Subject: Hydraulic handbrake for drift and rally cars

We supply club drift and rally teams, who need a hand brake that locks the rear wheels at once and frees them the moment the driver lets go. Please design an upright hydraulic handbrake for us: hand lever, master cylinder and fluid reservoir in one floor-mounted unit, feeding its own pair of rear calipers. We expect to sell 1,500 a year.

The driver pulls rearwards. At rest the middle of the grip should be 350 to 440 mm above the floor. A 200 N pull there must give at least 5 MPa anywhere in the stroke. A full stroke must deliver 6.5 ml, with no more than 300 mm of hand travel, and pressure should start to build within the first 20 mm. Drivers get excited: a 500 N pull must not bend anything or start a leak.

Space beside the seat is tight. Keep the unit within 370 mm long and 90 mm wide, and below 520 mm high at any point of the pull. Dry mass is 1.4 kg at most.

It bolts to the floor with two M8 bolts in line, 101.6 mm apart. The brake line has an M10 x 1 pipe nut and a DIN 74234 F flare. The cylinder must also fit pedal frames we already sell, which hold it by two M6 screws 57.2 mm apart.

The fluid is glycol based. The reservoir should hold at least 30 ml and open without tools. Expect dust, mud and wet gloves, and hot calipers that must not drag after release.

The designer's answer:

**Hand force, hand travel and bore**

The 200 N pull sets the ratio and the 500 N pull sets the strength. I put the grip centre 392 mm above the floor and the pivot at 22 mm, so the hand works 370 mm above the pivot. The rod's pin stands 40.5 mm above the pivot and 13.5 mm ahead of it, a radius of 42.7 mm. The ratio at rest is 370/40.5 = 9.1.

I choose a 19.05 mm bore, 285 mm² in area, and a 28 mm stroke. The pin starts nearly as far ahead of the pivot as it ends behind, so the rod stays nearly level: the pin rises 2.2 mm over a 108.5 mm rod length, or 1.2°. The swing is 2·asin(14/42.7) = 38°, which moves the hand about 255 mm.

A 15.9 mm bore needs 34 mm of stroke for the same 6.5 ml. With this pin radius the hand would travel 315 mm, which is too far, and a longer radius lifts the cylinder and lengthens the frame. A 22.2 mm bore at this ratio gives 4.7 MPa at most. A shorter pin radius would win that back, but at a higher load on pin, pivot and upright.

At 500 N the rod carries 500 × 370/40.5 = 4,570 N, and the pressure is 4,570/285 = 16 MPa. That is the load to size for.

**Where the cylinder goes**

The cylinder lies behind the lever, so a rearward pull pushes its rod. The alternative is a cylinder in front, pushed by a pin below the pivot. Its flange needs about 39 mm below the axis, so above a 12 mm base the pivot ends up near 90 mm high. It can reach the pressure with the grip near its upper limit, but the pivot then carries the sum of hand and rod forces. Here it carries the difference, 4,070 N, close to the floor.

**A frame that doesn't hang on its screws**

A one-piece frame would need a block of 142 × 58 × 101 mm, 2.2 kg of aluminium, nearly all of it cut away. I mill four flat pieces from 6061-T6 bar instead: a 12 mm base, a 12 mm upright and two 6 mm side plates. Milling suits 1,500 a year, with no tooling beyond fixtures. It asks for rounded inside corners and standard counterbores.

M4 screws alone would leave the joints to friction. So the base and upright have tenons, 19.6 mm long and 2.5 mm high, that sit in blind mortises in the side plates. Each upright tenon takes 2,285 N, or 2,285/(13.7 × 2.5) = 67 MPa on the flat side between its round ends. The base's tenons hold the tipping moment, 1,740 N each, at 51 MPa. The screws only clamp.

The tightest section is the upright, beside the opening for the boot. Two walls 5 mm wide and 12 mm deep carry 2,285 × (28.6 − 3.4) = 58 Nm, which is 240 MPa. 6061-T6 typically yields at about 275, but only 240 is guaranteed, so the upright must get thicker before release.

**Lever and pivot**

The lever is 16 mm 6061-T6 plate, milled from both sides. At the pin hole it carries 500 × 329.5 = 165 Nm, about 135 MPa. Higher up the moment falls, so the arm becomes two 5.5 mm rails with an 8 mm truss web between them. The sunk panel and the grip windows remove 68 cm³, or 180 g. Without them the unit would weigh 1.43 kg and miss its limit.

The pivot bolt clamps a hardened stainless sleeve between the side plates. Two phosphor bronze bushes in the lever turn on it, so the nut can be tight while the lever stays free. The bush collars also fill the gap to the plates and keep the lever central.

The clevis is milled 6061-T6 and the 7.95 mm pin is hardened stainless. The pushrod is turned steel, zinc plated, with an M8 thread and a jam nut that set the lever's rest angle. Its ball rocks in the piston.

**Letting hot fluid back**

At rest the line must be open to the reservoir, or hot calipers will drag. The simple way is a small hole in the bore wall that the piston's cup passes, but then the lip crosses a sharp edge under rising pressure at every pull. I use a valve in the closed end of the bore. The piston's spring retainer holds it 1.5 mm open at rest, and a small spring shuts it as the piston moves off. Under pressure a steel knob lands on the seat, so no rubber spans the port. This costs several small pieces. The cup stops about 3.5 mm short of the outlet opening, so it never crosses an edge.

**Body, fluid and dirt**

Barrel, flange, outlet boss and reservoir are one A356 gravity die casting, heat treated to T6 by the foundry. Machining the shape from solid would waste most of a large block, and a separate reservoir adds a joint that can leak. The die asks for 2° of draft and 1 mm of stock on fitting faces. The bore is then reamed and honed. The barrel is 28 mm across, and at 16 MPa its inner wall sees 16 × (28² + 19.05²)/(28² − 19.05²) = 44 MPa.

The piston is hard-anodised aluminium. The seals, boot and reservoir diaphragm are moulded EPDM, which suits glycol fluid. The cap has six scallops for a gloved hand. A turned steel adapter takes the pipe nut, and a push-in plug keeps its port clean until fitting. Screws, nuts, clips, sealing washer and plug are bought.

**Putting it together**

1. Valve, springs, spacer, retainer and piston go together on the bench and slide into the bore. Pushrod, stop washer, circlip, boot, diaphragm, cap, jam nut and clevis follow.
2. Bushes and sleeve go into the lever.
3. The far plate is screwed to base and upright, then the lever and pivot bolt go in. The near plate goes on last, so the sleeve needn't be forced between the plates.
4. The clevis passes through the upright and the cylinder is bolted on. Adapter, leak test and plug follow, then the clevis pin and its clip.

**Check against the brief**

- Grip height: met, 392 mm in 350 to 440.
- Pressure at 200 N, at least 5 MPa: met. Less the return spring, (1,827 − 34)/285 = 6.3 MPa at rest. At full stroke the ratio is 347/40.2, giving (1,728 − 72)/285 = 5.8 MPa. Seal friction is not counted, but has 0.8 MPa to use up.
- Delivery: met, 26.5 mm × 285 mm² = 7.6 ml after the valve shuts, for 6.5.
- Hand travel: met, 255 mm of 300. Take-up: met, 1.5 × 9.1 = about 14 mm of 20.
- 500 N pull: not met yet, as the upright has no margin. The other sections worked above stay below yield. The sharp edge where the outlet meets the bore will probably yield locally at the first full pressure, so it needs rounding and its peak stress working out; then strength and tightness at 16 MPa are to be tested.
- Size: met. 330 mm long, 78 mm wide over the pivot bolt, and 468 mm high with the tip at its highest, within 370, 90 and 520.
- Mass: met, 1.25 kg of 1.4.
- Floor holes, pipe port and flange pitch: met, 101.6 mm, M10 x 1 with a 118° seat for the F flare, and 57.2 mm. The buyer must still tell us whether the pedal frames' openings pass the 35 mm boot.
- Reservoir: met, about 42 ml for 30, opened by hand. The diaphragm follows only some 11 ml of that before a top-up is due.
- Release and drag: the port reopens in the last 1.5 mm of return; release time and drag are to be tested hot.
- Dirt: boot, diaphragm and cap cover the openings; to be tested in mud and with wet gloves.

Some weak spots stay open. A sideways push of roughly 140 N at the grip may start to yield the corners of the lever's foot window; that estimate needs a test, and the window must shrink or go. The frame has no lever stop, so with no pads to resist, as in bleeding, the stroke ends inside the cylinder; a stop must be added. In the second half of such a stroke the boot's neck slides on the rod and will wear, so the boot needs more folds. The clevis pin runs without a bush, and needs one or a worked wear life. The flange screws have no washers, so their seats depend on the foundry's T6; add washers, or work out the seat pressure at the tightening torque.

design.py (build123d, millimetres) builds the pieces and their assembly, and ends with product, the parts list, where each made piece names the folder of its shop programs. Its other words: bodies: what moves as one, the first standing still; joins: how the copies of a body hold; joints: a tree, each at 0 in the pose drawn; holds_by: the pair that keeps a setting, or hand, or load; flexible: thin and springy; stops: copies that meet at the end of a range; loops: pins that close a linkage; followers: pushed along until they touch; springs: their two ends; order: each copy with the way it comes from, and how far; show: about six seconds of the product at work; stands: false if it is held, hung or bolted down; mounted: what a wall, door or bench holds; comes_out: pulls right out; along: threaded on before the wire is fixed; bends: pressed aside as the other moves; yearly: how many are made in a year; spec: the ratings, loads, sizes and flows of such a product.

FILE: design.py
"""Vertical hydraulic handbrake: a billet lever and frame, and a centre-valve master cylinder with its reservoir."""
from math import acos, asin, atan2, cos, degrees, hypot, radians, sin, sqrt, tan

from build123d import *


# Frame; x from the pivot, z from the floor
PIVOT_Z, AXIS_Z, FACE_X = 22, 62.5, 107
INSIDE, PLATE_T, BASE_T, UPRIGHT_T = 46, 6, 12, 12
EDGE, CORNER_R = 0.5, 2.25
HEEL_X, TOE_X, TOE_W, BASE_END = -16, -35, 26, 87.5
BASE_WINDOW, BASE_WINDOW_W = (-12, 67.5), 26
FLOOR_X, FLOOR_PITCH, FLOOR_D = -24, 101.6, 8.5  # two M8 floor bolts
BASE_SCREWS = (-7, 36, 81.5)
UPRIGHT_SCREW_X, UPRIGHT_SCREWS = FACE_X - UPRIGHT_T / 2, (-16.5, 16.5)
FRAME_SCREWS = [(x, BASE_T / 2) for x in BASE_SCREWS] + [(UPRIGHT_SCREW_X, AXIS_Z + z) for z in UPRIGHT_SCREWS]
SCREW_D, SCREW_CORE, SCREW_CLEAR, SCREW_BORE, SCREW_HEAD, SCREW_L = 4, 3.3, 4.5, 8, 4, 10
BASE_DEPTHS, UPRIGHT_DEPTHS = (14, 11.5), (15, 10)  # drilled and tapped
# Tenons on base and upright carry the brake force into the side plates, and the screws only clamp
MORTISE_L, MORTISE_W, MORTISE_DEPTH, BASE_TENONS = 20, 6, 2.8, (9.5, 65)
TENON_L, TENON_W, TENON_H = MORTISE_L - 0.4, MORTISE_W - 0.06, MORTISE_DEPTH - 0.3
RAIL_Z, PLATE_TOP, POST_X, BRACE_X, WINDOW_Z = 34, 86, FACE_X - UPRIGHT_T, 43.5, 13
PLATE_OUTLINE = [(HEEL_X, 0, 1), (POST_X - 1, 0, 5), (FACE_X, RAIL_Z - 1, 5), (FACE_X, PLATE_TOP, 2), (POST_X, PLATE_TOP, 2),
                 (POST_X, 71.5, 4.5), (BRACE_X, RAIL_Z, 4.5), (HEEL_X, RAIL_Z, 15)]
PLATE_WINDOW = [(BRACE_X, WINDOW_Z), (POST_X - 2.5, WINDOW_Z), (POST_X - 2.5, 54), (BRACE_X, 18)]
FLANGE_PITCH, FLANGE_SCREW_D, FLANGE_SCREW_L, LOBE_D = 57.2, 6, 20, 19
OPENING_H, OPENING_W = 41, 36  # the boot passes through
SHOULDERS = (28, -22)
FLANGE_HOLES = [(0, -FLANGE_PITCH / 2), (0, FLANGE_PITCH / 2)]

# Pivot
BOLT_D, BOLT_CLEAR, BOLT_L, WASHER_T, NUT_T = 8, 8.2, 70, 1.6, 6.8
SLEEVE_D, BUSH_BORE, BUSH_SEAT, BUSH_D, BUSH_IN, BUSH_PLAY, BUSH_PRESS = 11.92, 12, 14, 18, 7.5, 0.15, 0.04
SLEEVE_EDGE = 0.2  # small, so that its ends don't sink into the plates

# Lever; y runs up the arm's straight back edge from the pivot
LEVER_T, WEB_T, LEAN, LEVER_EDGE, POCKET_EDGE = 16, 8, 8, 1.5, 1
FOOT_R, ARM_W, ARM_TOP_W, KNEE_Y, SHIN_Y, ARM_L = 11, 27.5, 38, 24, 27, 331
FOOT_WINDOW = [(-22.5, 26), (-15, 15), (-1, 15), (-6, 26)]
FLARE_R = ((ARM_L - KNEE_Y) ** 2 + (ARM_TOP_W - ARM_W) ** 2) / (2 * (ARM_TOP_W - ARM_W))
RAIL, LEDGE, POCKET_Y, PANEL_R = 5.5, 0.5, (53, 319), 4.5
# The truss's large openings: foot on the front rail, foot and head on the back rail, peak, head on the front rail
TRUSS = [(100, 109, 122, (-18, 148), 145), (158, 167.5, 184, (-19.5, 212.5), 208.5), (222.5, 234, 255, (-20, 284), 278.5)]
TRUSS_FIRST, TRUSS_LAST = (59, 64, 95.5), (292.5, 306)
TRUSS_TRIANGLES = ((98, 19), (157, 20), (221.5, 22), (293, 23))  # top and length
GRIP_ANGLE, GRIP_W, GRIP_L, HOOK = 8.5, 32, 117, 5.5
GRIP_WINDOW, GRIP_FIRST, GRIP_PITCH = (21.5, 20.5, 4.5), 38, 29.5
GRIP_LOW_Y, GRIP_LOW_H = 11, 15.5
GRIP_OUTLINE = [(0, GRIP_L - 10), (-9.5, GRIP_L), (-GRIP_W - HOOK, GRIP_L), (-GRIP_W - HOOK, GRIP_L - 11), (-GRIP_W, GRIP_L - 18), (-GRIP_W, 14)]
GRIP = Location((0, ARM_L), GRIP_ANGLE)
PIN_X, PIN_D = -13.5, 8
BUSH_OUT = (INSIDE - LEVER_T) / 2 - BUSH_PLAY
PIN_AT = tuple(Vector(PIN_X, AXIS_Z - PIVOT_Z).rotate(Axis.Z, -LEAN))[:2]

# Clevis and its pin; x from the pin
CLEVIS_W, CLEVIS_H, CLEVIS_L, SLOT_W, SLOT_L, SLOT_R = 32, 19, 35.5, 17, 22, 4.5
NOSE_L, NOSE_TIP, NOSE, NOSE_ANGLE = 11, 13.5, (19, 16, 6), 30
PIN_SHANK, PIN_HEAD, PIN_HEAD_T, PIN_END = 7.95, 12, 2, 2
CLIP_D, CLIP_T, CLIP_GROOVE, CLIP_AT = 7, 0.9, 0.95, CLEVIS_W + 0.2  # DIN 6799 7

# Body; x from the flange's face, z from the bore's axis
BARREL_D, BARREL_L, SPIGOT_D, SPIGOT_L = 28, 101, 31, 22
FLANGE_W, FLANGE_T, FLANGE_R, EAR_D, EAR_T, EAR_HOLE, PAD_Z = 39, 6, 3, 21, 11, 6.6, 21
TANK_X, TANK_D, TANK_FOOT, BEAD_Z, BEAD_D = 78.5, 43, 9, 50, 45.5
NECK_D, NECK_PITCH, NECK_Z, RIM_Z, NECK_THREAD = 42, 1.5, 52, 69, 13.5  # M42 x 1.5
TANK_BORE, TANK_FLOOR = 35.5, 14
OUTLET_X, OUTLET_ANGLE, BOSS_D, BOSS_L = 62, 35, 20, 24.5
PORT_D, PORT_PITCH, PORT_TAP, PORT_DRILL = 12, 1, 13, 18  # M12 x 1
PORT_RELIEF = (14.5, 1.5)  # takes the adapter's neck and the end of its thread as the sealing washer is crushed
BORE, BORE_DRILL, BORE_END, REAM_SHORT, STROKE = 19.05, 18.7, 88, 1, 28  # 3/4 inch bore
MOUTH_D, RING_T, RING_GROOVE = 24, 1.2, (25.2, 1.3)  # DIN 472 24 x 1.2
STOP_X, STOP_T, STOP_PLAY, LEAD_IN = -14, 4, 0.5, 1  # the play lets the circlip in
MOUTH_X, RING_X = STOP_X + STOP_PLAY, STOP_X - STOP_T - RING_T
BOOT_GROOVE_X, BOOT_GROOVE_W, BOOT_GROOVE_D = -11, 4, 28
FEED_D, FEED_MOUTH, FEED_X = 3, 3.6, 91.5
STOCK, DRAFT, BLEND = 1, 2, 2
OUTLET = Location((OUTLET_X, 0, 0), (0, -OUTLET_ANGLE, 0))

# Outlet adapter, for an M10 x 1 brake pipe nut, and the shipping plug, which only keeps dirt out until the pipe is fitted
GASKET_D, GASKET_T = 18, 1.5  # DIN 7603 A 14 x 18
ADAPTER_AF, ADAPTER_H, COLLAR_D, COLLAR_T = 17, 9, 20, 1.5
ADAPTER_L, ADAPTER_THREAD, ADAPTER_BORE = 10.5, 7, 3.5  # it ends just short of the bore
ADAPTER_NECK_D, ADAPTER_NECK_L = 14, 2.5  # the wall round the flare's seat, which also centres the sealing washer
PIPE_D, PIPE_TAP, PIPE_DRILL = 10, 8.5, 10  # port for a DIN 74234 F flare, with 7 of full thread
PLUG_D, PLUG_T, PLUG_DISH, PLUG_L = 15, 1, (10, 0.4), 5

# Cap and diaphragm
CAP_D, CAP_H, CAP_EDGE, SCALLOPS, SCALLOP_R, SCALLOP_DEPTH = 58, 17, 1, 6, 14, 2.8
SCALLOP_AT = CAP_D / 2 - SCALLOP_DEPTH + SCALLOP_R
CAP_DEPTH, CAP_RELIEF, VENT_D = 13, (42.4, 3), 1.5
DIAPHRAGM_D, DIAPHRAGM_T, DIAPHRAGM_SQUEEZE, DIAPHRAGM_DEPTH = 39.5, 1.5, 0.3, 14  # it clears the crests of the cap's thread

# Pushrod and boot; x as in the body, at rest
ROD_D, ROD_THREAD, ROD_THREAD_L = 7, 8, 34
BALL_D, BALL_TIP, STOP_D, STOP_HOLE, STOP_SEAT = 11.9, 5.7, MOUTH_D - 0.4, 8.6, 2
BALL_X = STOP_X + STOP_SEAT
ROD_L = FACE_X + BALL_X - (PIN_X + SLOT_L)
BOOT_X, BOOT_NECK_D, BOOT_D, BOOT_ROOT_D, BOOT_FOLDS, BOOT_SLEEVE_X = -51, 12.5, 35, 20, (-41.5, -34.5), -25.5
BOOT_WALL, DRAIN_D, DRAIN_X = 1, 2, -23.5

# Piston and centre valve; x as in the body, at rest
PISTON_D, PISTON_X, SOCKET_D = 18.95, -13, 12
SOCKET_X = BALL_X - (SOCKET_D - BALL_D) / 2
CUP_X, CUP_GROOVE_W, CUP_GROOVE_D, CUP_L, CUP_LIPS = 11, 6.5, 12, 5.5, (11.6, 19.8)
SHOULDER_D, SHOULDER_X = 14, 19.5
THIMBLE_X, THIMBLE_L, THIMBLE_T, THIMBLE_BORE, THIMBLE_R, SEAT_D = 20, 15, 0.5, 11, 1, 17.5
LEAF_Z, LEAF_L, LEAF_W, LEAF_SLIT, LEAF_SET = 3.5, 5, 3, 1, 1.1
THIMBLE_END = THIMBLE_X + THIMBLE_L
STEM_D, WAIST_D, WAIST_X, CATCH_X = THIMBLE_BORE - 0.3, 8.5, THIMBLE_X + LEAF_Z, THIMBLE_X + LEAF_Z + LEAF_L + 0.1
PISTON_END, TAIL_HOLE, TAIL_HOLE_L = THIMBLE_END - THIMBLE_T, 4.5, 30
VALVE_STEM, VALVE_TAIL, TAIL_L, VALVE_CLEAR, KEYHOLE = 2.5, 4, 1.5, 0.3, 2.3
SPACER_X, SPACER_D, SPACER_NOSE_D, WALL, LEG_D, LEG_BORE, LEG_FOOT, GAP_W, GAP_L = 75, 17, 12.8, 1.5, 18.3, 11, 3, 4, 7
SPACER_NOSE, SPACER_L = SPACER_X - THIMBLE_END - STROKE, BORE_END - SPACER_X
VALVE_SPRING_D, VALVE_SPRING_WIRE, VALVE_SPRING_COILS, VALVE_SPRING_FREE, VALVE_SPRING_L = 6, 0.4, 4, 11, 4
GUIDE_X = SPACER_X - 4
VALVE_X, VALVE_D, VALVE_T, LIFT = SPACER_X + WALL + VALVE_SPRING_L, 9, 1, 1.5
SEAL_X, SEAL_L, SEAL_SQUEEZE, SEAL_GRIP = VALVE_X + VALVE_T, BORE_END - LIFT - VALVE_X - VALVE_T, 0.5, 0.5
KNOB_NECK, KNOB_D, KNOB_X, KNOB_END = 4.2, 5.8, SEAL_X + 2.5, SEAL_X + SEAL_L - SEAL_SQUEEZE
SPRING_D, SPRING_WIRE, SPRING_COILS, SPRING_FREE = 17, 1.5, 10, 80
SPRING_X = THIMBLE_X + THIMBLE_T
SPRING_L = SPACER_X - SPRING_X

UP = (Align.CENTER, Align.CENTER, Align.MIN)
DOWN = (Align.CENTER, Align.CENTER, Align.MAX)


def outline(*corners):
    """A polygon; a third number is that corner's radius."""
    with BuildSketch() as sketch:
        Polygon(*[corner[:2] for corner in corners], align=None)
        for x, y, *radius in corners:
            if radius:
                fillet(sketch.vertices().sort_by_distance((x, y, 0))[0], radius[0])
    return sketch.sketch


def window(*corners):
    """A milled opening, with the small cutter's corners."""
    return outline(*[(*corner, CORNER_R) for corner in corners])


def mirrored(*corners):
    """The corners of one half, followed by those across the x axis."""
    return [*corners, *[(x, -y, *radius) for x, y, *radius in reversed(corners) if y]]


def point(d):
    """The length of a 118 degree drill's point."""
    return d / 2 / tan(radians(59))


def drilled(d, depth, tap_depth=0, tap=0):
    """A drilled hole down from z = 0, with its thread."""
    with BuildPart() as hole:
        with BuildSketch(Plane.XZ):
            add(outline((0, 0), (d / 2, 0), (d / 2, -depth), (0, -depth - point(d))))
        revolve(axis=Axis.Z)
        if tap:
            Cylinder(tap / 2, tap_depth, align=DOWN)
    return hole.part


def tenon():
    with BuildPart() as part:
        with BuildSketch():
            SlotOverall(TENON_L, TENON_W)
        extrude(amount=TENON_H)
    return part.part


def front(y, inset=0):
    """The place at height y on the arm's flared front edge, or so far inside it."""
    return inset - ARM_W - FLARE_R + sqrt(FLARE_R**2 - (y - KNEE_Y) ** 2), y


def make_lever():
    head = [(GRIP * Pos(corner)).position for corner in GRIP_OUTLINE]
    knee, shin = front(KNEE_Y), (0, SHIN_Y)
    heel, toe = (Vector(FOOT_R, 0).rotate(Axis.Z, degrees(atan2(y, x) + side * acos(FOOT_R / hypot(x, y)))) for (x, y), side in ((knee, 1), (shin, -1)))
    inset, back = RAIL + LEDGE, -RAIL - LEDGE
    with BuildPart() as lever:
        with BuildSketch() as side:
            with BuildLine():
                Polyline(toe, shin, (0, ARM_L), *head, front(ARM_L))
                RadiusArc(front(ARM_L), knee, FLARE_R)
                Line(knee, heel)
                ThreePointArc(heel, (0, -FOOT_R), toe)
            make_face()
            for corner, radius in zip((knee, shin, (0, ARM_L), front(ARM_L), *head), (10, 10, 40, 3, 3, 3, 3, 3, 7, 7)):
                fillet(side.vertices().sort_by_distance(Vector(corner))[0], radius)
        extrude(amount=LEVER_T / 2)
        chamfer(lever.edges().group_by(Axis.Z)[-1], LEVER_EDGE)
        # The sunk panel that holds the truss
        with BuildSketch(Plane.XY.offset(WEB_T / 2)) as panel:
            low, high = POCKET_Y
            with BuildLine():
                Polyline(front(low, RAIL), (-RAIL, low), (-RAIL, high), front(high - 3, RAIL))
                RadiusArc(front(high - 3, RAIL), front(low, RAIL), FLARE_R)
            make_face()
            fillet(panel.vertices(), PANEL_R)
        extrude(amount=LEVER_T, mode=Mode.SUBTRACT)
        chamfer(lever.faces().sort_by(Axis.Z)[-1].inner_wires()[0].edges(), POCKET_EDGE)
        with BuildSketch():
            sill, rise, peak = TRUSS_FIRST
            add(window(front(sill, inset), (back, sill), (back, rise), front(peak, inset)))
            for sill, rise, drop, peak, top in TRUSS:
                add(window(front(sill, inset), (back, rise), (back, drop), peak, front(top, inset)))
            sill, rise = TRUSS_LAST
            add(outline((*front(sill, inset), CORNER_R), (back, rise, CORNER_R), (back, high - LEDGE, PANEL_R - LEDGE),
                        (*front(high - 3 - LEDGE, inset), PANEL_R - LEDGE)))
            for top, long in TRUSS_TRIANGLES:
                add(window((back, top), (back - 0.4 * long, top - 0.23 * long), (back, top - long)))
            add(window(*FOOT_WINDOW))
            with Locations(GRIP):
                with Locations([(-GRIP_W / 2, GRIP_FIRST + k * GRIP_PITCH) for k in range(3)]):
                    RectangleRounded(*GRIP_WINDOW)
                with Locations((-GRIP_W / 2, GRIP_LOW_Y)):
                    RectangleRounded(GRIP_WINDOW[0], GRIP_LOW_H, GRIP_WINDOW[2])
            with Locations(PIN_AT):
                Circle(PIN_D / 2)
        extrude(amount=LEVER_T, mode=Mode.SUBTRACT)
        with Locations((0, 0, LEVER_T / 2)):  # the chamfer leads the bush in and clears the radius under its collar
            CounterSinkHole(BUSH_SEAT / 2, BUSH_SEAT / 2 + EDGE, counter_sink_angle=90)
        mirror(about=Plane.XY)
    return lever.part


def make_near_plate():
    with BuildPart() as plate:
        with BuildSketch():
            add(outline(*PLATE_OUTLINE))
            add(window(*PLATE_WINDOW), mode=Mode.SUBTRACT)
        extrude(amount=PLATE_T)
        chamfer(plate.edges().group_by(Axis.Z)[-1], EDGE)
        with Locations(Plane.XY.offset(PLATE_T)):
            with Locations(FRAME_SCREWS):
                CounterBoreHole(SCREW_CLEAR / 2, SCREW_BORE / 2, SCREW_HEAD)
            with Locations((0, PIVOT_Z)):
                Hole(BOLT_CLEAR / 2)
        with BuildSketch():
            with Locations([(x, BASE_T / 2) for x in BASE_TENONS] + [Location((UPRIGHT_SCREW_X, AXIS_Z), 90)]):
                SlotOverall(MORTISE_L, MORTISE_W)
        extrude(amount=MORTISE_DEPTH, mode=Mode.SUBTRACT)
    return plate.part


def make_far_plate():  # the near plate's mirror image
    return mirror(make_near_plate(), about=Plane.XY)


def make_base():
    with BuildPart() as base:
        with BuildSketch():
            add(outline(*mirrored((TOE_X, TOE_W / 2, 5), (HEEL_X, INSIDE / 2, 5), (BASE_END, INSIDE / 2, 1))))
            with Locations((sum(BASE_WINDOW) / 2, 0)):
                RectangleRounded(BASE_WINDOW[1] - BASE_WINDOW[0], BASE_WINDOW_W, 4.5, mode=Mode.SUBTRACT)
        extrude(amount=BASE_T)
        chamfer(base.edges().group_by(Axis.Z)[-1], EDGE)
        with Locations((FLOOR_X, 0, BASE_T), (FLOOR_X + FLOOR_PITCH, 0, BASE_T)):
            Hole(FLOOR_D / 2)
        with Locations([Location((0, side * INSIDE / 2, BASE_T / 2), (-side * 90, 0, 0)) for side in (-1, 1)]):
            with Locations([(x, 0) for x in BASE_SCREWS]):
                add(drilled(SCREW_CORE, *BASE_DEPTHS, SCREW_D), mode=Mode.SUBTRACT)
            with Locations([(x, 0) for x in BASE_TENONS]):
                add(tenon())
    return base.part


def make_upright():
    half, slope = INSIDE / 2, radians(25)
    apex = FLANGE_PITCH / 2 + LOBE_D / 2 / sin(slope)
    high, low = SHOULDERS
    right = [(0, apex, LOBE_D / 2), ((apex - high) * tan(slope), high, 4.5), (half, high, 5),
             (half, low, 2), ((apex + low) * tan(slope), low, 4.5), (0, -apex, LOBE_D / 2)]
    with BuildPart() as upright:
        with BuildSketch():
            add(outline(*right, *[(-x, y, radius) for x, y, radius in right[-2:0:-1]]))
            SlotOverall(OPENING_H, OPENING_W, rotation=90, mode=Mode.SUBTRACT)
        extrude(amount=UPRIGHT_T)
        with Locations([(x, y, UPRIGHT_T) for x, y in FLANGE_HOLES]):
            Hole(FLANGE_SCREW_D / 2)
        with Locations([Location((side * half, 0, UPRIGHT_T / 2), (0, side * 90, 90)) for side in (-1, 1)]):
            with Locations([(y, 0) for y in UPRIGHT_SCREWS]):
                add(drilled(SCREW_CORE, *UPRIGHT_DEPTHS, SCREW_D), mode=Mode.SUBTRACT)
            add(tenon())
    return upright.part


def clevis_side():
    half = CLEVIS_H / 2
    return outline(*mirrored((-half, half, 9), (CLEVIS_L - NOSE_L, half, 3), (CLEVIS_L, NOSE_TIP / 2)))


def clevis_nose():
    with BuildSketch() as nose:
        RectangleRounded(*NOSE)
    return nose.sketch


def clevis_slot():
    with BuildSketch() as slot:
        RectangleRounded(2 * SLOT_L, SLOT_W, SLOT_R)
    return slot.sketch


def make_clevis():
    with BuildPart() as clevis:
        with BuildSketch(Plane.XZ):
            add(clevis_side())
            Circle(PIN_D / 2, mode=Mode.SUBTRACT)
        extrude(amount=CLEVIS_W / 2, both=True)
        with BuildSketch(Plane.YZ.offset(CLEVIS_L)):
            add(clevis_nose())
        extrude(amount=-2 * CLEVIS_L, taper=-NOSE_ANGLE, mode=Mode.INTERSECT)
        extrude(clevis_slot(), amount=CLEVIS_H, both=True, mode=Mode.SUBTRACT)
        with Locations(Plane.YZ.offset(CLEVIS_L)):
            Hole(ROD_THREAD / 2, CLEVIS_L - SLOT_L + 1)
    return clevis.part


def make_clevis_pin():
    r, end = PIN_SHANK / 2, CLIP_AT + CLIP_GROOVE + PIN_END
    with BuildPart() as pin:
        with BuildSketch(Plane.XZ):
            add(outline((0, -PIN_HEAD_T), (PIN_HEAD / 2, -PIN_HEAD_T), (PIN_HEAD / 2, 0), (r, 0), (r, end - EDGE), (r - EDGE, end), (0, end)))
            with Locations((CLIP_D / 2, CLIP_AT)):
                Rectangle(r, CLIP_GROOVE, align=Align.MIN, mode=Mode.SUBTRACT)
        revolve(axis=Axis.Z)
    return pin.part


def make_sleeve():  # takes the pivot bolt's clamp, so that the lever stays free
    with BuildPart() as sleeve:
        Cylinder(SLEEVE_D / 2, INSIDE, align=UP)
        chamfer(sleeve.edges().filter_by(GeomType.CIRCLE), SLEEVE_EDGE)
        Hole(BOLT_CLEAR / 2)
    return sleeve.part


def make_bush():
    seat = (BUSH_SEAT + BUSH_PRESS) / 2
    with BuildPart() as bush:
        with BuildSketch(Plane.XZ):
            add(outline((0, -BUSH_OUT), (BUSH_D / 2, -BUSH_OUT), (BUSH_D / 2, 0), (seat, 0), (seat, BUSH_IN - 1), (seat - EDGE / 2, BUSH_IN), (0, BUSH_IN)))
        revolve(axis=Axis.Z)
        Hole(BUSH_BORE / 2)
    return bush.part

def body_casting():
    slope, r, tank = tan(radians(DRAFT)), BARREL_D / 2, TANK_D / 2
    with BuildPart() as casting:
        # Flange: a lozenge, thickened into a rib between its ears
        with BuildSketch(Plane.YZ):
            ear, waist = EAR_D / 2, FLANGE_W / 2
            lean = asin((waist - ear) / (FLANGE_PITCH / 2))
            tip, side = waist / sin(lean), waist / cos(lean)
            add(outline((0, tip, ear), (-side, 0, waist), (0, -tip, ear), (side, 0, waist)))
        extrude(amount=FLANGE_PITCH, both=True)
        with BuildSketch():
            back, wide = EAR_T + STOCK, waist + 1
            add(outline(*mirrored((-STOCK - wide * slope, 0), (-STOCK, wide), (FLANGE_T, wide), (FLANGE_T + ear * slope, ear + 2, FLANGE_R + 0.5),
                                  (back, ear - 2, FLANGE_R + 0.5), (back + ear * slope, 0))))
        extrude(amount=FLANGE_PITCH, both=True, mode=Mode.INTERSECT)
        fillet([edge for edge in casting.edges() if edge.center().X > FLANGE_T and edge.bounding_box().size.Y > 0.01], FLANGE_R)
        # Spigot and barrel
        with BuildSketch():
            spigot, start = SPIGOT_D / 2 + STOCK, -SPIGOT_L - STOCK
            add(outline((start, 0), (start, spigot), (2, spigot), (2, r), (BARREL_L + STOCK, r, 4), (BARREL_L + STOCK + r * slope, 0)))
        revolve(axis=Axis.X)
        fillet(casting.edges(Select.NEW), BLEND)
        # Reservoir with its bead and neck
        with BuildSketch(Plane.XZ):
            neck, bead = NECK_D / 2 + STOCK, BEAD_D / 2
            with Locations((TANK_X, 0)):
                add(outline((0, TANK_FOOT - 3), (tank, TANK_FOOT, 6), (tank, BEAD_Z - 1.5), (bead, BEAD_Z - 1, 0.7),
                            (bead, BEAD_Z + 1, 0.7), (neck, NECK_Z),
                            (neck, RIM_Z + STOCK), (0, RIM_Z + STOCK)))
        revolve(axis=Axis((TANK_X, 0, 0), (0, 0, 1)))
        fillet(casting.edges(Select.NEW).filter_by(GeomType.BSPLINE), BLEND)
        # Outlet boss
        with BuildSketch(Plane(OUTLET * Plane.XZ.location)):
            add(outline((0, 0), (BOSS_D / 2, 0), (BOSS_D / 2, BOSS_L + STOCK), (0, BOSS_L + STOCK + BOSS_D / 2 * slope)))
        revolve(axis=Axis.Z.located(OUTLET))
        fillet(casting.edges(Select.NEW).filter_by(GeomType.BSPLINE), BLEND)
    return casting.part


def tank_core():
    with BuildPart() as core:
        with BuildSketch(Plane.XZ):
            r, top = TANK_BORE / 2, RIM_Z + STOCK
            with Locations((TANK_X, 0)):
                add(outline((0, TANK_FLOOR), (r - (top - TANK_FLOOR) * tan(radians(DRAFT / 2)), TANK_FLOOR, 2), (r, top), (0, top)))
        revolve(axis=Axis((TANK_X, 0, 0), (0, 0, 1)))
    return core.part


def make_body():
    with BuildPart() as body:
        add(body_casting())
        add(tank_core(), mode=Mode.SUBTRACT)
        # Mounting face, and the spigot with the boot's groove
        with BuildSketch():
            r, far = SPIGOT_D / 2, FLANGE_PITCH
            add(outline((-far, 0), (-SPIGOT_L, 0), (-SPIGOT_L, r - 1), (1 - SPIGOT_L, r), (0, r), (0, far), (-far, far)))
            with Locations((BOOT_GROOVE_X, BOOT_GROOVE_D / 2)):
                Rectangle(BOOT_GROOVE_W, r, align=Align.MIN)
        revolve(axis=Axis.X, mode=Mode.SUBTRACT)
        # Mouth, circlip groove and bore
        with BuildSketch():
            mouth, r, reamed = MOUTH_D / 2, BORE / 2, BORE_END - REAM_SHORT
            add(outline((-SPIGOT_L, 0), (-SPIGOT_L, mouth), (MOUTH_X, mouth), (MOUTH_X, r + LEAD_IN * tan(radians(30))), (MOUTH_X + LEAD_IN, r),
                        (reamed, r), (reamed, BORE_DRILL / 2), (BORE_END, BORE_DRILL / 2), (BORE_END, 0)))
            with Locations((RING_X, 0)):
                Rectangle(RING_GROOVE[1], RING_GROOVE[0] / 2, align=Align.MIN)
        revolve(axis=Axis.X, mode=Mode.SUBTRACT)
        # Closed end, where the gate was
        with Locations((BARREL_L, 0, 0)):
            Box(2 * STOCK, BARREL_D, BARREL_D, align=(Align.MIN, Align.CENTER, Align.CENTER), mode=Mode.SUBTRACT)
        # Ears
        with Locations([(EAR_T, 0, side * (PAD_Z + EAR_D / 2)) for side in (-1, 1)]):
            Box(2 * STOCK, FLANGE_W, EAR_D, align=(Align.MIN, Align.CENTER, Align.CENTER), mode=Mode.SUBTRACT)
        with BuildSketch(Plane.YZ):
            with Locations(FLANGE_HOLES):
                Circle(EAR_HOLE / 2)
        extrude(amount=EAR_T, mode=Mode.SUBTRACT)
        # Neck
        with BuildSketch(Plane.XZ):
            r, top = NECK_D / 2, RIM_Z + 2 * STOCK
            with Locations((TANK_X, 0)):
                add(outline((0, RIM_Z), (r - 1, RIM_Z), (r, RIM_Z - 1), (r, NECK_Z + 1), (r + 1, NECK_Z), (r + 1, top), (0, top)))
        revolve(axis=Axis((TANK_X, 0, 0), (0, 0, 1)), mode=Mode.SUBTRACT)
        # Outlet
        with Locations(OUTLET * Pos(0, 0, BOSS_L)):
            Cylinder(BOSS_D / 2 + 0.1, BOSS_D, align=UP, mode=Mode.SUBTRACT)
            add(drilled(PORT_D - PORT_PITCH, PORT_DRILL, PORT_TAP, PORT_D), mode=Mode.SUBTRACT)
            add(drilled(*PORT_RELIEF), mode=Mode.SUBTRACT)
        # Feed from the reservoir to the valve's seat
        with Locations((FEED_X, 0, TANK_FLOOR)):
            add(drilled(FEED_D, TANK_FLOOR + 1), mode=Mode.SUBTRACT)
        with Locations(Plane((BORE_END, 0, 0), z_dir=(-1, 0, 0))):
            add(drilled(FEED_D, FEED_X - BORE_END), mode=Mode.SUBTRACT)
            Cone(FEED_D / 2, FEED_MOUTH / 2, (FEED_MOUTH - FEED_D) / 2, align=DOWN, mode=Mode.SUBTRACT)
    return body.part


def make_adapter():
    r, neck = PORT_D / 2, ADAPTER_NECK_D / 2
    with BuildPart() as adapter:
        with BuildSketch():
            RegularPolygon(ADAPTER_AF / 2, 6, major_radius=False, rotation=30)
        extrude(amount=ADAPTER_H)
        Cylinder(COLLAR_D / 2, COLLAR_T, align=UP)
        Cylinder(neck, ADAPTER_L, align=DOWN)
        with BuildSketch(Plane.XZ):
            add(outline((0, -ADAPTER_L), (r - 0.8, -ADAPTER_L), (r, 0.8 - ADAPTER_L), (r, -ADAPTER_NECK_L), (neck, -GASKET_T), (COLLAR_D / 2, 0),
                        (COLLAR_D / 2, ADAPTER_H - 1.2), (ADAPTER_AF / 2 - EDGE, ADAPTER_H), (0, ADAPTER_H)))
        revolve(axis=Axis.Z, mode=Mode.INTERSECT)
        with Locations((0, 0, ADAPTER_H)):
            add(drilled(PIPE_D - PORT_PITCH, PIPE_DRILL, PIPE_TAP, PIPE_D), mode=Mode.SUBTRACT)
            Hole(ADAPTER_BORE / 2)
    return adapter.part


def make_cap():
    with BuildPart() as cap:
        Cylinder(CAP_D / 2, CAP_H, align=UP)
        chamfer(cap.edges().filter_by(GeomType.CIRCLE), CAP_EDGE)
        with PolarLocations(SCALLOP_AT, SCALLOPS, start_angle=30):
            Cylinder(SCALLOP_R, CAP_H, align=UP, mode=Mode.SUBTRACT)
        Cylinder(NECK_D / 2, CAP_DEPTH, align=UP, mode=Mode.SUBTRACT)
        with Locations((0, 0, CAP_DEPTH)):
            Cylinder(CAP_RELIEF[0] / 2, CAP_RELIEF[1], align=DOWN, mode=Mode.SUBTRACT)
        Hole(VENT_D / 2)
    return cap.part


def make_diaphragm():  # a rolling fold lets its floor follow the fluid's level
    rim, r, deep, t = DIAPHRAGM_D / 2, TANK_BORE / 2 - 0.25, -DIAPHRAGM_DEPTH, BOOT_WALL
    with BuildPart() as diaphragm:
        with BuildSketch(Plane.XZ):
            add(outline((rim, DIAPHRAGM_T), (rim, 0), (r, 0, 0.2), (r - 0.5, deep, 2), (r - 5.5, deep, 2), (r - 6, -3, 0.6), (0, -3),
                        (0, t - 3), (r - 6 + t, t - 3, 1.6), (r - 5.5 + t, deep + t, 1), (r - 0.5 - t, deep + t, 1), (r - t, DIAPHRAGM_T, 1)))
        revolve(axis=Axis.Z)
    return diaphragm.part


def make_pushrod():
    r, thread = ROD_D / 2, ROD_THREAD / 2
    with BuildPart() as rod:
        with BuildSketch(Plane.XZ):
            add(outline((0, 0), (r, 0), (r, ROD_THREAD_L + 1 - ROD_L), (thread, ROD_THREAD_L - ROD_L), (thread, 1 - ROD_L), (thread - 1, -ROD_L), (0, -ROD_L)))
        revolve(axis=Axis.Z)
        Sphere(BALL_D / 2)
        split(bisect_by=Plane.XY.offset(BALL_TIP), keep=Keep.BOTTOM)
    return rod.part


def make_stop_washer():  # cups the pushrod's ball, and passes a push on the resting lever to the circlip
    with BuildPart() as washer:
        Cylinder(STOP_D / 2, STOP_T, align=UP)
        Hole(STOP_HOLE / 2)
        with Locations((0, 0, STOP_T + STOP_SEAT)):
            Sphere(BALL_D / 2, mode=Mode.SUBTRACT)
    return washer.part


def boot_profile(inside):
    """The boot's outer or inner face, from its neck to its open end, as (radius, place along the rod)."""
    t, end = BOOT_WALL * inside, BOOT_GROOVE_X + BOOT_GROOVE_W - 0.2
    crest, root, (first, second) = BOOT_D / 2 - 1.3 * t, BOOT_ROOT_D / 2 - t, BOOT_FOLDS
    tip, gap, between = 1.5 - t, 0.5 + t, (first + second) / 2
    neck = ROD_D / 2 - 0.2 if inside else BOOT_NECK_D / 2
    folds = [(neck, BOOT_X), (neck, first - 4.5 + t, 0.5), (crest, first - tip, 0.9 * tip), (crest, first + tip, 0.9 * tip),
             (root, between - gap, 0.9 * gap), (root, between + gap, 0.9 * gap), (crest, second - tip, 0.9 * tip), (crest, second + tip, 0.9 * tip),
             (root, second + 4.5 - gap, 0.9 * gap), (root, second + 4.5 + gap, 0.9 * gap)]
    if not inside:
        return [*folds, (crest, BOOT_SLEEVE_X, 1.5), (crest, end)]
    seat, bead = SPIGOT_D / 2 - 0.1, BOOT_GROOVE_D / 2 - 0.1
    return [*folds, (seat, BOOT_SLEEVE_X + 0.5, 0.5), (seat, BOOT_GROOVE_X + 0.2), (bead, BOOT_GROOVE_X + 0.2), (bead, end - 1), (bead + 1, end)]


def make_boot():
    with BuildPart() as boot:
        with BuildSketch(Plane.XZ):
            add(outline(*boot_profile(False), *reversed(boot_profile(True))))
        revolve(axis=Axis.Z)
        with Locations(Plane.YZ.shift_origin((0, 0, DRAIN_X))):  # drain hole, underneath
            Cylinder(DRAIN_D / 2, BOOT_D, align=UP, mode=Mode.SUBTRACT)
    return boot.part


def make_piston():
    r, stem, waist = PISTON_D / 2, STEM_D / 2, WAIST_D / 2
    with BuildPart() as piston:
        with BuildSketch(Plane.XZ):
            add(outline((0, PISTON_X), (r - EDGE, PISTON_X), (r, PISTON_X + EDGE), (r, CUP_X), (CUP_GROOVE_D / 2, CUP_X),
                        (CUP_GROOVE_D / 2, CUP_X + CUP_GROOVE_W), (SHOULDER_D / 2, CUP_X + CUP_GROOVE_W), (SHOULDER_D / 2, SHOULDER_X - 1),
                        (SHOULDER_D / 2 - EDGE, SHOULDER_X), (stem, SHOULDER_X), (stem, WAIST_X), (waist, WAIST_X), (waist, CATCH_X),
                        (stem, CATCH_X), (stem, PISTON_END - EDGE), (stem - EDGE, PISTON_END), (0, PISTON_END)))
        revolve(axis=Axis.Z)
        with Locations((0, 0, PISTON_END)):
            add(drilled(TAIL_HOLE, TAIL_HOLE_L), mode=Mode.SUBTRACT)
        # Round seat for the pushrod's ball
        with Locations((0, 0, SOCKET_X)):
            Sphere(SOCKET_D / 2, mode=Mode.SUBTRACT)
            Cylinder(SOCKET_D / 2, SOCKET_X - PISTON_X, align=DOWN, mode=Mode.SUBTRACT)
    return piston.part


def make_cup():  # drawn free: its lips press on groove and bore
    inner, outer = (d / 2 for d in CUP_LIPS)
    groove, heel, middle = CUP_GROOVE_D / 2, BORE / 2 - 0.1, (inner + outer) / 2
    with BuildPart() as cup:
        with BuildSketch(Plane.XZ):
            add(outline((groove, 0), (heel, 0), (outer, CUP_L - 1), (outer - 0.1, CUP_L), (outer - 1.1, CUP_L), (middle, 1, 0.5),
                        (inner + 1.1, CUP_L), (inner + 0.1, CUP_L), (inner, CUP_L - 1)))
        revolve(axis=Axis.Z)
    return cup.part


def thimble():
    """The retainer as drawn, before it is pierced."""
    r, t = THIMBLE_BORE / 2, THIMBLE_T
    with BuildPart() as cup:
        with BuildSketch(Plane.XZ):
            add(outline((SEAT_D / 2, 0), (SEAT_D / 2, t), (r + t, t, THIMBLE_R), (r + t, THIMBLE_L, THIMBLE_R + t), (0, THIMBLE_L),
                        (0, THIMBLE_L - t), (r, THIMBLE_L - t, THIMBLE_R), (r, 0, THIMBLE_R + t)))
        revolve(axis=Axis.Z)
    return cup.part


def make_retainer(leaf_set=LEAF_SET):  # seats on the piston's nose; its leaf is pressed in behind the nose's head
    r, t, tip = THIMBLE_BORE / 2, THIMBLE_T, LEAF_Z + LEAF_L
    with BuildPart() as leaf:
        with BuildSketch(Plane.XZ):
            add(outline((r, LEAF_Z), (r + t, LEAF_Z), (r + t - leaf_set, tip), (r - leaf_set, tip)))
        revolve(axis=Axis.Z)
        Box(SEAT_D, LEAF_W, THIMBLE_L, align=(Align.MIN, Align.CENTER, Align.MIN), mode=Mode.INTERSECT)
    with BuildPart() as retainer:
        add(thimble())
        with Locations((0, 0, LEAF_Z)):
            Box(SEAT_D, LEAF_W + 2 * LEAF_SLIT, LEAF_L + LEAF_SLIT, align=(Align.MIN, Align.CENTER, Align.MIN), mode=Mode.SUBTRACT)
        add(leaf)
        # Keyhole for the valve rod's tail
        with BuildSketch(Plane.XY.offset(THIMBLE_L)):
            SlotCenterPoint((KEYHOLE / 2, 0), (0, 0), VALVE_STEM + VALVE_CLEAR)
            with Locations((KEYHOLE, 0)):
                Circle((VALVE_TAIL + VALVE_CLEAR) / 2)
        extrude(amount=-t, mode=Mode.SUBTRACT)
    return retainer.part


def make_spacer():  # stands on the bore's end and ends the stroke; the fluid passes between its four legs
    r, body, leg, foot = SPACER_NOSE_D / 2, SPACER_D / 2, LEG_D / 2, SPACER_L - LEG_FOOT
    with BuildPart() as spacer:
        with BuildSketch(Plane.XZ):
            add(outline((0, -SPACER_NOSE), (r - EDGE, -SPACER_NOSE), (r, EDGE - SPACER_NOSE), (r, 0), (body, 0), (body, foot - 1), (leg, foot),
                        (leg, SPACER_L), (LEG_BORE / 2, SPACER_L), (LEG_BORE / 2, WALL), (0, WALL)))
        revolve(axis=Axis.Z)
        Hole((VALVE_TAIL + VALVE_CLEAR) / 2)
        with BuildSketch(Plane.XY.offset(SPACER_L)):
            Rectangle(2 * LEG_D, GAP_W)
            Rectangle(GAP_W, 2 * LEG_D)
        extrude(amount=-GAP_L, mode=Mode.SUBTRACT)
    return spacer.part


def make_valve_spring():  # seats the valve; a coil, as the usual curved shim would be overstrained by this lift
    return ring(VALVE_SPRING_D, VALVE_SPRING_D - 2 * VALVE_SPRING_WIRE, VALVE_SPRING_L)


def make_valve_rod():  # under pressure its knob lands on the seat and covers the feed hole, so that no rubber spans it
    stem, tail, hook, neck, knob = VALVE_STEM / 2, VALVE_TAIL / 2, PISTON_END, KNOB_NECK / 2, KNOB_D / 2
    with BuildPart() as rod:
        with BuildSketch(Plane.XZ):
            add(outline((0, hook - TAIL_L), (tail - 0.3, hook - TAIL_L), (tail, hook - TAIL_L + 0.3), (tail, hook), (stem, hook),
                        (stem, GUIDE_X - 1), (tail, GUIDE_X), (tail, VALVE_X), (VALVE_D / 2, VALVE_X), (VALVE_D / 2, SEAL_X),
                        (neck, SEAL_X), (neck, KNOB_X), (knob, KNOB_X), (knob, KNOB_END - 0.2), (knob - 0.2, KNOB_END), (0, KNOB_END)))
        revolve(axis=Axis.Z)
    return rod.part


def make_valve_seal():  # a ring, stretched over the knob; its lip stands proud of the knob and meets the seat first
    r, neck, knob, step = VALVE_D / 2, (KNOB_NECK - SEAL_GRIP) / 2, KNOB_D / 2, KNOB_X - SEAL_X
    with BuildPart() as seal:
        with BuildSketch(Plane.XZ):
            add(outline((neck, 0), (r - EDGE, 0), (r, SEAL_L), (r - 0.5, SEAL_L), (knob, SEAL_L - 1), (knob, step), (neck, step)))
        revolve(axis=Axis.Z)
    return seal.part


def make_spring():
    return ring(SPRING_D, SPRING_D - 2 * SPRING_WIRE, SPRING_L)


# Bought parts
def ring(outer, inner, thick):
    with BuildPart() as part:
        Cylinder(outer / 2, thick, align=UP)
        Hole(inner / 2)
    return part.part


def cap_screw(d, length, head, key):
    with BuildPart() as screw:
        Cylinder(head / 2, d, align=UP)
        Cylinder(d / 2, length, align=DOWN)
        ends = screw.edges().filter_by(GeomType.CIRCLE).sort_by(Axis.Z)
        chamfer([ends[0], ends[-1]], d / 10)
        with BuildSketch(Plane.XY.offset(d)):
            RegularPolygon(key / 2, 6, major_radius=False)
        extrude(amount=-0.55 * d, mode=Mode.SUBTRACT)
    return screw.part


def nut_m8(insert=0):
    with BuildPart() as nut:
        Cylinder(7.5, NUT_T, align=UP)
        chamfer(nut.edges().filter_by(GeomType.CIRCLE), 0.8)
        with BuildSketch():
            RegularPolygon(6.5, 6, major_radius=False)
        extrude(amount=NUT_T, mode=Mode.INTERSECT)
        if insert:
            with Locations((0, 0, NUT_T)):
                Cone(6.1, 5.2, insert, align=UP)
        Hole(BOLT_D / 2)
    return nut.part


def e_clip():
    with BuildPart() as clip:
        with BuildSketch():
            Circle(CLIP_D)
            Circle(CLIP_D / 2, mode=Mode.SUBTRACT)
            Polygon((0, -2.9), (2.5, -2.9), (CLIP_D, -5), (CLIP_D, 5), (2.5, 2.9), (0, 2.9), align=None, mode=Mode.SUBTRACT)
        extrude(amount=CLIP_T)
    return clip.part


def dust_plug():  # its shank is drawn at the thread's major diameter, like the port that it sticks in
    with BuildPart() as plug:
        Cylinder(PLUG_D / 2, PLUG_T, align=UP)
        fillet(plug.edges().sort_by(Axis.Z)[-1], EDGE)
        Cylinder(PIPE_D / 2, PLUG_L, align=DOWN)
        with Locations((0, 0, PLUG_T)):
            Hole(PLUG_DISH[0] / 2, PLUG_DISH[1])
    return plug.part


def circlip():
    with BuildPart() as clip:
        with BuildSketch():
            Circle(RING_GROOVE[0] / 2)
            with Locations((0.5, 0)):
                Circle(10.5, mode=Mode.SUBTRACT)
            with Locations((9.2, -3.8), (9.2, 3.8)):
                Circle(2.1)
                Circle(1, mode=Mode.SUBTRACT)
            Rectangle(MOUTH_D, 2.6, align=(Align.MIN, Align.CENTER), mode=Mode.SUBTRACT)
        extrude(amount=RING_T)
    return clip.part


def on_axis(x):
    """A place in the cylinder, with the piece's z along the bore."""
    return Location((FACE_X + x, 0, AXIS_Z), (0, 90, 0))


def across(x, y, z, side=-1):
    """A place in the frame, with the piece's z toward the near side (-1) or the far side (1)."""
    return Location((x, y, z), (-side * 90, 0, 0))


HALF = INSIDE / 2 + PLATE_T
BODY = Location((FACE_X, 0, AXIS_Z))
ADAPTER = BODY * OUTLET * Pos(0, 0, BOSS_L + GASKET_T)
NECK = BODY * Pos(TANK_X, 0, RIM_Z)

if __name__ == "__main__":
    frame_screw, flange_screw, bush = cap_screw(SCREW_D, SCREW_L, 7, 3), cap_screw(FLANGE_SCREW_D, FLANGE_SCREW_L, 10, 5), make_bush()
    assembly = Compound(children=[
        Location() * make_base(),  # Base-1
        across(0, -INSIDE / 2, 0) * make_near_plate(),  # Near plate-1
        across(0, INSIDE / 2, 0) * make_far_plate(),  # Far plate-1
        Plane.YZ.offset(POST_X).location * Pos(0, AXIS_Z) * make_upright(),  # Upright-1
        *[across(x, side * (HALF - SCREW_HEAD), z, side) * frame_screw for side in (-1, 1) for x, z in FRAME_SCREWS],  # Frame screw
        across(0, 0, PIVOT_Z) * Rot(0, 0, LEAN) * make_lever(),  # Lever-1
        *[across(0, side * LEVER_T / 2, PIVOT_Z, -side) * bush for side in (-1, 1)],  # Bush
        across(0, INSIDE / 2, PIVOT_Z) * make_sleeve(),  # Sleeve-1
        across(0, HALF, PIVOT_Z, 1) * cap_screw(BOLT_D, BOLT_L, 13, 6),  # Pivot bolt-1
        across(0, -HALF, PIVOT_Z) * ring(16, 8.4, WASHER_T),  # Pivot washer-1
        across(0, -HALF - WASHER_T, PIVOT_Z) * Rot(0, 0, 30) * nut_m8(2.4),  # Lock nut-1
        Location((PIN_X, 0, AXIS_Z)) * make_clevis(),  # Clevis-1
        across(PIN_X, CLEVIS_W / 2, AXIS_Z) * make_clevis_pin(),  # Clevis pin-1
        across(PIN_X, CLEVIS_W / 2 - CLIP_AT, AXIS_Z) * Rot(0, 0, -40) * e_clip(),  # E-clip-1
        on_axis(PIN_X + CLEVIS_L - FACE_X) * Rot(0, 0, 30) * nut_m8(),  # Jam nut-1
        on_axis(BALL_X) * make_pushrod(),  # Pushrod-1
        on_axis(0) * make_boot(),  # Boot-1
        BODY * make_body(),  # Body-1
        *[Pos(0, y, z) * on_axis(EAR_T) * flange_screw for y, z in FLANGE_HOLES],  # Flange screw
        on_axis(RING_X) * circlip(),  # Circlip-1
        on_axis(STOP_X - STOP_T) * make_stop_washer(),  # Stop washer-1
        on_axis(0) * make_piston(),  # Piston-1
        on_axis(CUP_X) * make_cup(),  # Cup seal-1
        on_axis(THIMBLE_X) * make_retainer(),  # Retainer-1
        on_axis(SPRING_X) * make_spring(),  # Return spring-1
        on_axis(SPACER_X) * make_spacer(),  # Valve spacer-1
        on_axis(SPACER_X + WALL) * make_valve_spring(),  # Valve spring-1
        on_axis(0) * make_valve_rod(),  # Valve rod-1
        on_axis(SEAL_X) * make_valve_seal(),  # Valve seal-1
        ADAPTER * Pos(0, 0, -GASKET_T) * ring(GASKET_D, ADAPTER_NECK_D + 0.2, GASKET_T),  # Sealing washer-1
        ADAPTER * make_adapter(),  # Adapter-1
        ADAPTER * Pos(0, 0, ADAPTER_H) * dust_plug(),  # Plug-1
        NECK * make_diaphragm(),  # Diaphragm-1
        NECK * Pos(0, 0, DIAPHRAGM_T - DIAPHRAGM_SQUEEZE - CAP_DEPTH) * make_cap(),  # Cap-1
    ])


def swing(stroke):
    """The lever's angle at that stroke of the piston."""
    arm, rod = hypot(PIN_X, AXIS_Z - PIVOT_Z), FACE_X + BALL_X - PIN_X
    x, z = FACE_X + BALL_X + stroke, AXIS_Z - PIVOT_Z
    return degrees(atan2(x, z) - acos((arm**2 + x**2 + z**2 - rod**2) / (2 * arm * hypot(x, z))) - atan2(PIN_X, z))


def at(x, y=0, z=0):
    return [FACE_X + x, y, AXIS_Z + z]


def made(name, material, finish, **more):
    return {name: {"folder": name.lower().replace(" ", "_"), "material": material, "finish": finish, **more}}


def thread(male, d, pitch, start, end):
    return {"male": male, "d": d, "pitch": pitch, "from": list(start), "to": list(end)}


def put(names, way=None, travel=0):
    step = {"put": [name if name[0] == "@" or name[-1].isdigit() else name + "-1" for name in names.split(", ")]}
    return {**step, "from": list(way), "travel": travel} if way else step


BILLET, BLUE, EPDM, RUBBER = "aluminium 6061-T6", "#1f35c4 anodised aluminium", "rubber EPDM", "black rubber"
FRONT, BACK, NEAR, FAR, ABOVE = (-1, 0, 0), (1, 0, 0), (0, -1, 0), (0, 1, 0), (0, 0, 1)
PORT = tuple(Axis.Z.located(OUTLET).direction)
SWING = swing(STROKE)
MID_GRIP = tuple((across(0, 0, PIVOT_Z) * Rot(0, 0, LEAN) * GRIP * Pos(-GRIP_W, GRIP_L / 2 - 5)).position)

product = {
    "name": "Vertical hydraulic handbrake",
    "yearly": 1500,
    "pieces": {
        **made("Base", BILLET, BLUE),
        **made("Near plate", BILLET, BLUE),
        **made("Far plate", BILLET, BLUE),
        **made("Upright", BILLET, BLUE),
        **made("Lever", BILLET, BLUE),
        **made("Clevis", BILLET, BLUE, threads=[thread(False, ROD_THREAD, 1.25, (SLOT_L, 0, 0), (CLEVIS_L, 0, 0))]),
        **made("Cap", BILLET, BLUE, threads=[thread(False, NECK_D, NECK_PITCH, (0, 0, 0), (0, 0, CAP_DEPTH - CAP_RELIEF[1]))]),
        **made("Body", "aluminium A356", "black paint", threads=[  # A356-T6, which the foundry heat treats
            thread(True, NECK_D, NECK_PITCH, (TANK_X, 0, RIM_Z), (TANK_X, 0, RIM_Z - NECK_THREAD)),
            thread(False, PORT_D, PORT_PITCH, (OUTLET * Pos(0, 0, BOSS_L)).position, (OUTLET * Pos(0, 0, BOSS_L - PORT_TAP)).position)]),
        **made("Bush", "phosphor bronze", "bronze"),
        **made("Sleeve", "stainless steel 420", "stainless steel"),
        **made("Clevis pin", "stainless steel 420", "stainless steel"),
        **made("Pushrod", "free-cutting steel 11SMnPb30", "zinc steel", threads=[thread(True, ROD_THREAD, 1.25, (0, 0, -ROD_L), (0, 0, ROD_THREAD_L - ROD_L))]),
        **made("Stop washer", "free-cutting steel 11SMnPb30", "zinc steel"),
        **made("Piston", BILLET, "grey anodised aluminium"),
        **made("Valve rod", "stainless steel 303", "stainless steel"),
        **made("Retainer", "stainless steel 304", "stainless steel", set=True),
        **made("Valve spacer", BILLET, "aluminium"),
        **made("Valve spring", "spring steel", "steel"),
        **made("Return spring", "spring steel", "steel"),
        **made("Cup seal", EPDM, RUBBER),
        **made("Valve seal", EPDM, RUBBER),
        **made("Diaphragm", EPDM, RUBBER),
        **made("Boot", EPDM, RUBBER),
        **made("Adapter", "free-cutting steel 11SMnPb30", "blackened steel", threads=[  # tightened to 20 Nm
            thread(True, PORT_D, PORT_PITCH, (0, 0, -ADAPTER_L), (0, 0, ADAPTER_THREAD - ADAPTER_L)),
            thread(False, PIPE_D, PORT_PITCH, (0, 0, ADAPTER_H), (0, 0, ADAPTER_H - PIPE_TAP))]),
        "Plug": {"bought": "push-in dust plug for an M10 x 1 port", "material": "LDPE", "finish": "#e2cf22 plastic", "grams": 0.5},
        "Frame screw": {"bought": f"ISO4762 M{SCREW_D}x{SCREW_L}", "finish": "stainless steel"},
        "Flange screw": {"bought": f"ISO4762 M{FLANGE_SCREW_D}x{FLANGE_SCREW_L}", "finish": "stainless steel"},
        "Pivot bolt": {"bought": f"ISO4762 M{BOLT_D}x{BOLT_L}", "finish": "stainless steel"},
        "Pivot washer": {"bought": "ISO7089 M8", "finish": "stainless steel"},
        "Lock nut": {"bought": "ISO7040 M8", "finish": "stainless steel"},  # tightened to 12 Nm
        "Jam nut": {"bought": "ISO4032 M8", "finish": "zinc steel"},
        "E-clip": {"bought": "DIN6799 7", "finish": "blackened steel"},
        "Circlip": {"bought": "internal circlip DIN 472 24 x 1.2", "material": "spring steel", "finish": "blackened steel", "flexible": True, "grams": 1.4},
        "Sealing washer": {"bought": "sealing ring DIN 7603 A 14 x 18", "material": "aluminium", "finish": "dark grey aluminium", "grams": 0.4},
    },
    "bodies": {
        "frame": ["Base-1"],
        "lever": ["Lever-1", "Bush-1", "Bush-2"],
        "rod": ["Clevis-1", "Clevis pin-1", "E-clip-1", "Jam nut-1", "Pushrod-1"],
        "piston": ["Piston-1", "Cup seal-1", "Retainer-1"],
        "valve": ["Valve rod-1", "Valve seal-1"],
        "cap": ["Cap-1"],
    },
    "joins": [
        ["Bush-1", "Lever-1", "press"], ["Bush-2", "Lever-1", "press"], ["Plug-1", "Adapter-1", "press"],
        ["Circlip-1", "Body-1", "snap"], ["Boot-1", "Body-1", "snap"], ["Cup seal-1", "Piston-1", "snap"],
        ["Valve seal-1", "Valve rod-1", "snap"], ["Retainer-1", "Piston-1", "stake"],
    ],
    "joints": [
        {"name": "pull", "type": "hinge", "on": "frame", "moves": "lever", "at": [0, 0, PIVOT_Z], "axis": FAR, "range": [0, SWING], "holds_by": "hand"},
        {"name": "rock", "type": "hinge", "on": "lever", "moves": "rod", "at": [PIN_X, 0, AXIS_Z], "axis": FAR, "range": [-SWING - 1, 0]},
        {"name": "stroke", "type": "slide", "on": "frame", "moves": "piston", "at": at(0), "axis": BACK, "range": [0, STROKE]},
        {"name": "valve", "type": "slide", "on": "frame", "moves": "valve", "at": at(VALVE_X), "axis": BACK, "range": [0, LIFT]},
        {"name": "fill", "type": "screw", "on": "frame", "moves": "cap", "at": at(TANK_X, 0, RIM_Z), "axis": ABOVE, "pitch": NECK_PITCH,
         "range": [0, 8 * 360], "comes_out": True},
    ],
    "loops": [{"between": ["piston", "rod"], "type": "slot", "at": at(BALL_X), "axis": FAR, "along": BACK}],
    "followers": [{"joint": "stroke", "between": ["Piston-1", "Pushrod-1"], "toward": -1}, {"joint": "valve", "between": ["Valve rod-1", "Retainer-1"], "toward": 1}],
    "stops": [
        {"joint": "pull", "at": 0, "between": ["Pushrod-1", "Stop washer-1"]},
        {"joint": "stroke", "at": STROKE, "between": ["Retainer-1", "Valve spacer-1"]},
        {"joint": "valve", "at": LIFT, "between": ["Valve seal-1", "Body-1"]},
    ],
    "bends": [["Boot-1", "Pushrod-1"], ["Boot-1", "Jam nut-1"]],
    "springs": [
        {"copy": "Return spring-1", "from": ["piston", at(SPRING_X)], "to": ["frame", at(SPACER_X)]},
        {"copy": "Valve spring-1", "from": ["frame", at(SPACER_X + WALL)], "to": ["valve", at(VALVE_X)]},
    ],
    "order": [
        {"group": "plunger", "steps": [
            put("Valve rod"), put("Valve seal", BACK, 10), put("Valve spring", FRONT, 45), put("Valve spacer", FRONT, 50), put("Return spring", FRONT, 65),
            {"put": ["Retainer-1"], "path": [[1, 0, 0], [0, 0, KEYHOLE], [-30, 0, 0]]},
            {"group": "piston", "steps": [put("Piston"), put("Cup seal", BACK, 35)]}, put("@piston", FRONT, 30)]},
        {"group": "cylinder", "steps": [
            put("Body"), put("@plunger", FRONT, 115), put("Pushrod", FRONT, 20), put("Stop washer", FRONT, 90), put("Circlip", FRONT, 90),
            put("Boot", FRONT, 100), put("Diaphragm", ABOVE, 20), put("Cap", ABOVE, 20), put("Jam nut", FRONT, 25), put("Clevis", FRONT, 20)]},
        {"group": "lever", "steps": [put("Lever"), put("Bush-1", NEAR, 10), put("Bush-2", FAR, 10), put("Sleeve", FAR, 50)]},
        put("Base"), put("Far plate", FAR, 10), put("Upright", NEAR, 10), put(", ".join(f"Frame screw-{k}" for k in range(6, 11)), FAR, 20),
        put("@lever", ABOVE, 30), put("Pivot bolt", FAR, 75),
        put("Near plate", NEAR, 25), put(", ".join(f"Frame screw-{k}" for k in range(1, 6)), NEAR, 20),
        put("Pivot washer", NEAR, 15), put("Lock nut", NEAR, 15),
        put("@cylinder", BACK, 135), put("Flange screw-1, Flange screw-2", BACK, 22),
        put("Sealing washer", PORT, 10), put("Adapter", PORT, 15), put("Plug", PORT, 10),
        put("Clevis pin", FAR, 40), put("E-clip", (-cos(radians(40)), 0, sin(radians(40))), 10),
    ],
    "show": [{"move": {"pull": SWING}, "seconds": 1.5}, {"move": {"pull": 0}, "seconds": 1.5},
             {"move": {"pull": 0.7 * SWING}, "seconds": 1}, {"move": {"pull": 0}, "seconds": 2}],
    "stands": False,
    "mounted": ["Base-1"],
    "spec": {
        "size": [330, None, 460], "grams": 1250,
        "work": [{"drive": "pull", "by": "arm", "out": "stroke", "travel": STROKE, "newtons": 1700}],
        "loads": [{"on": "Lever-1", "newtons": 500, "way": BACK, "at": MID_GRIP}, {"in": "Body-1", "bar": 160}],
        "mates": [["Adapter-1", "M10x1"], ["Base-1", f"holes {FLOOR_PITCH}"]],
        "flows": [{"of": "glycol brake fluid", "bar": 60, "in": at(TANK_X, 0, TANK_FLOOR + 10), "out": tuple((ADAPTER * Pos(0, 0, -4)).position),
                   "open": {"pull": 0}, "shut": {"pull": 5}, "bore": 1}],
    },
}
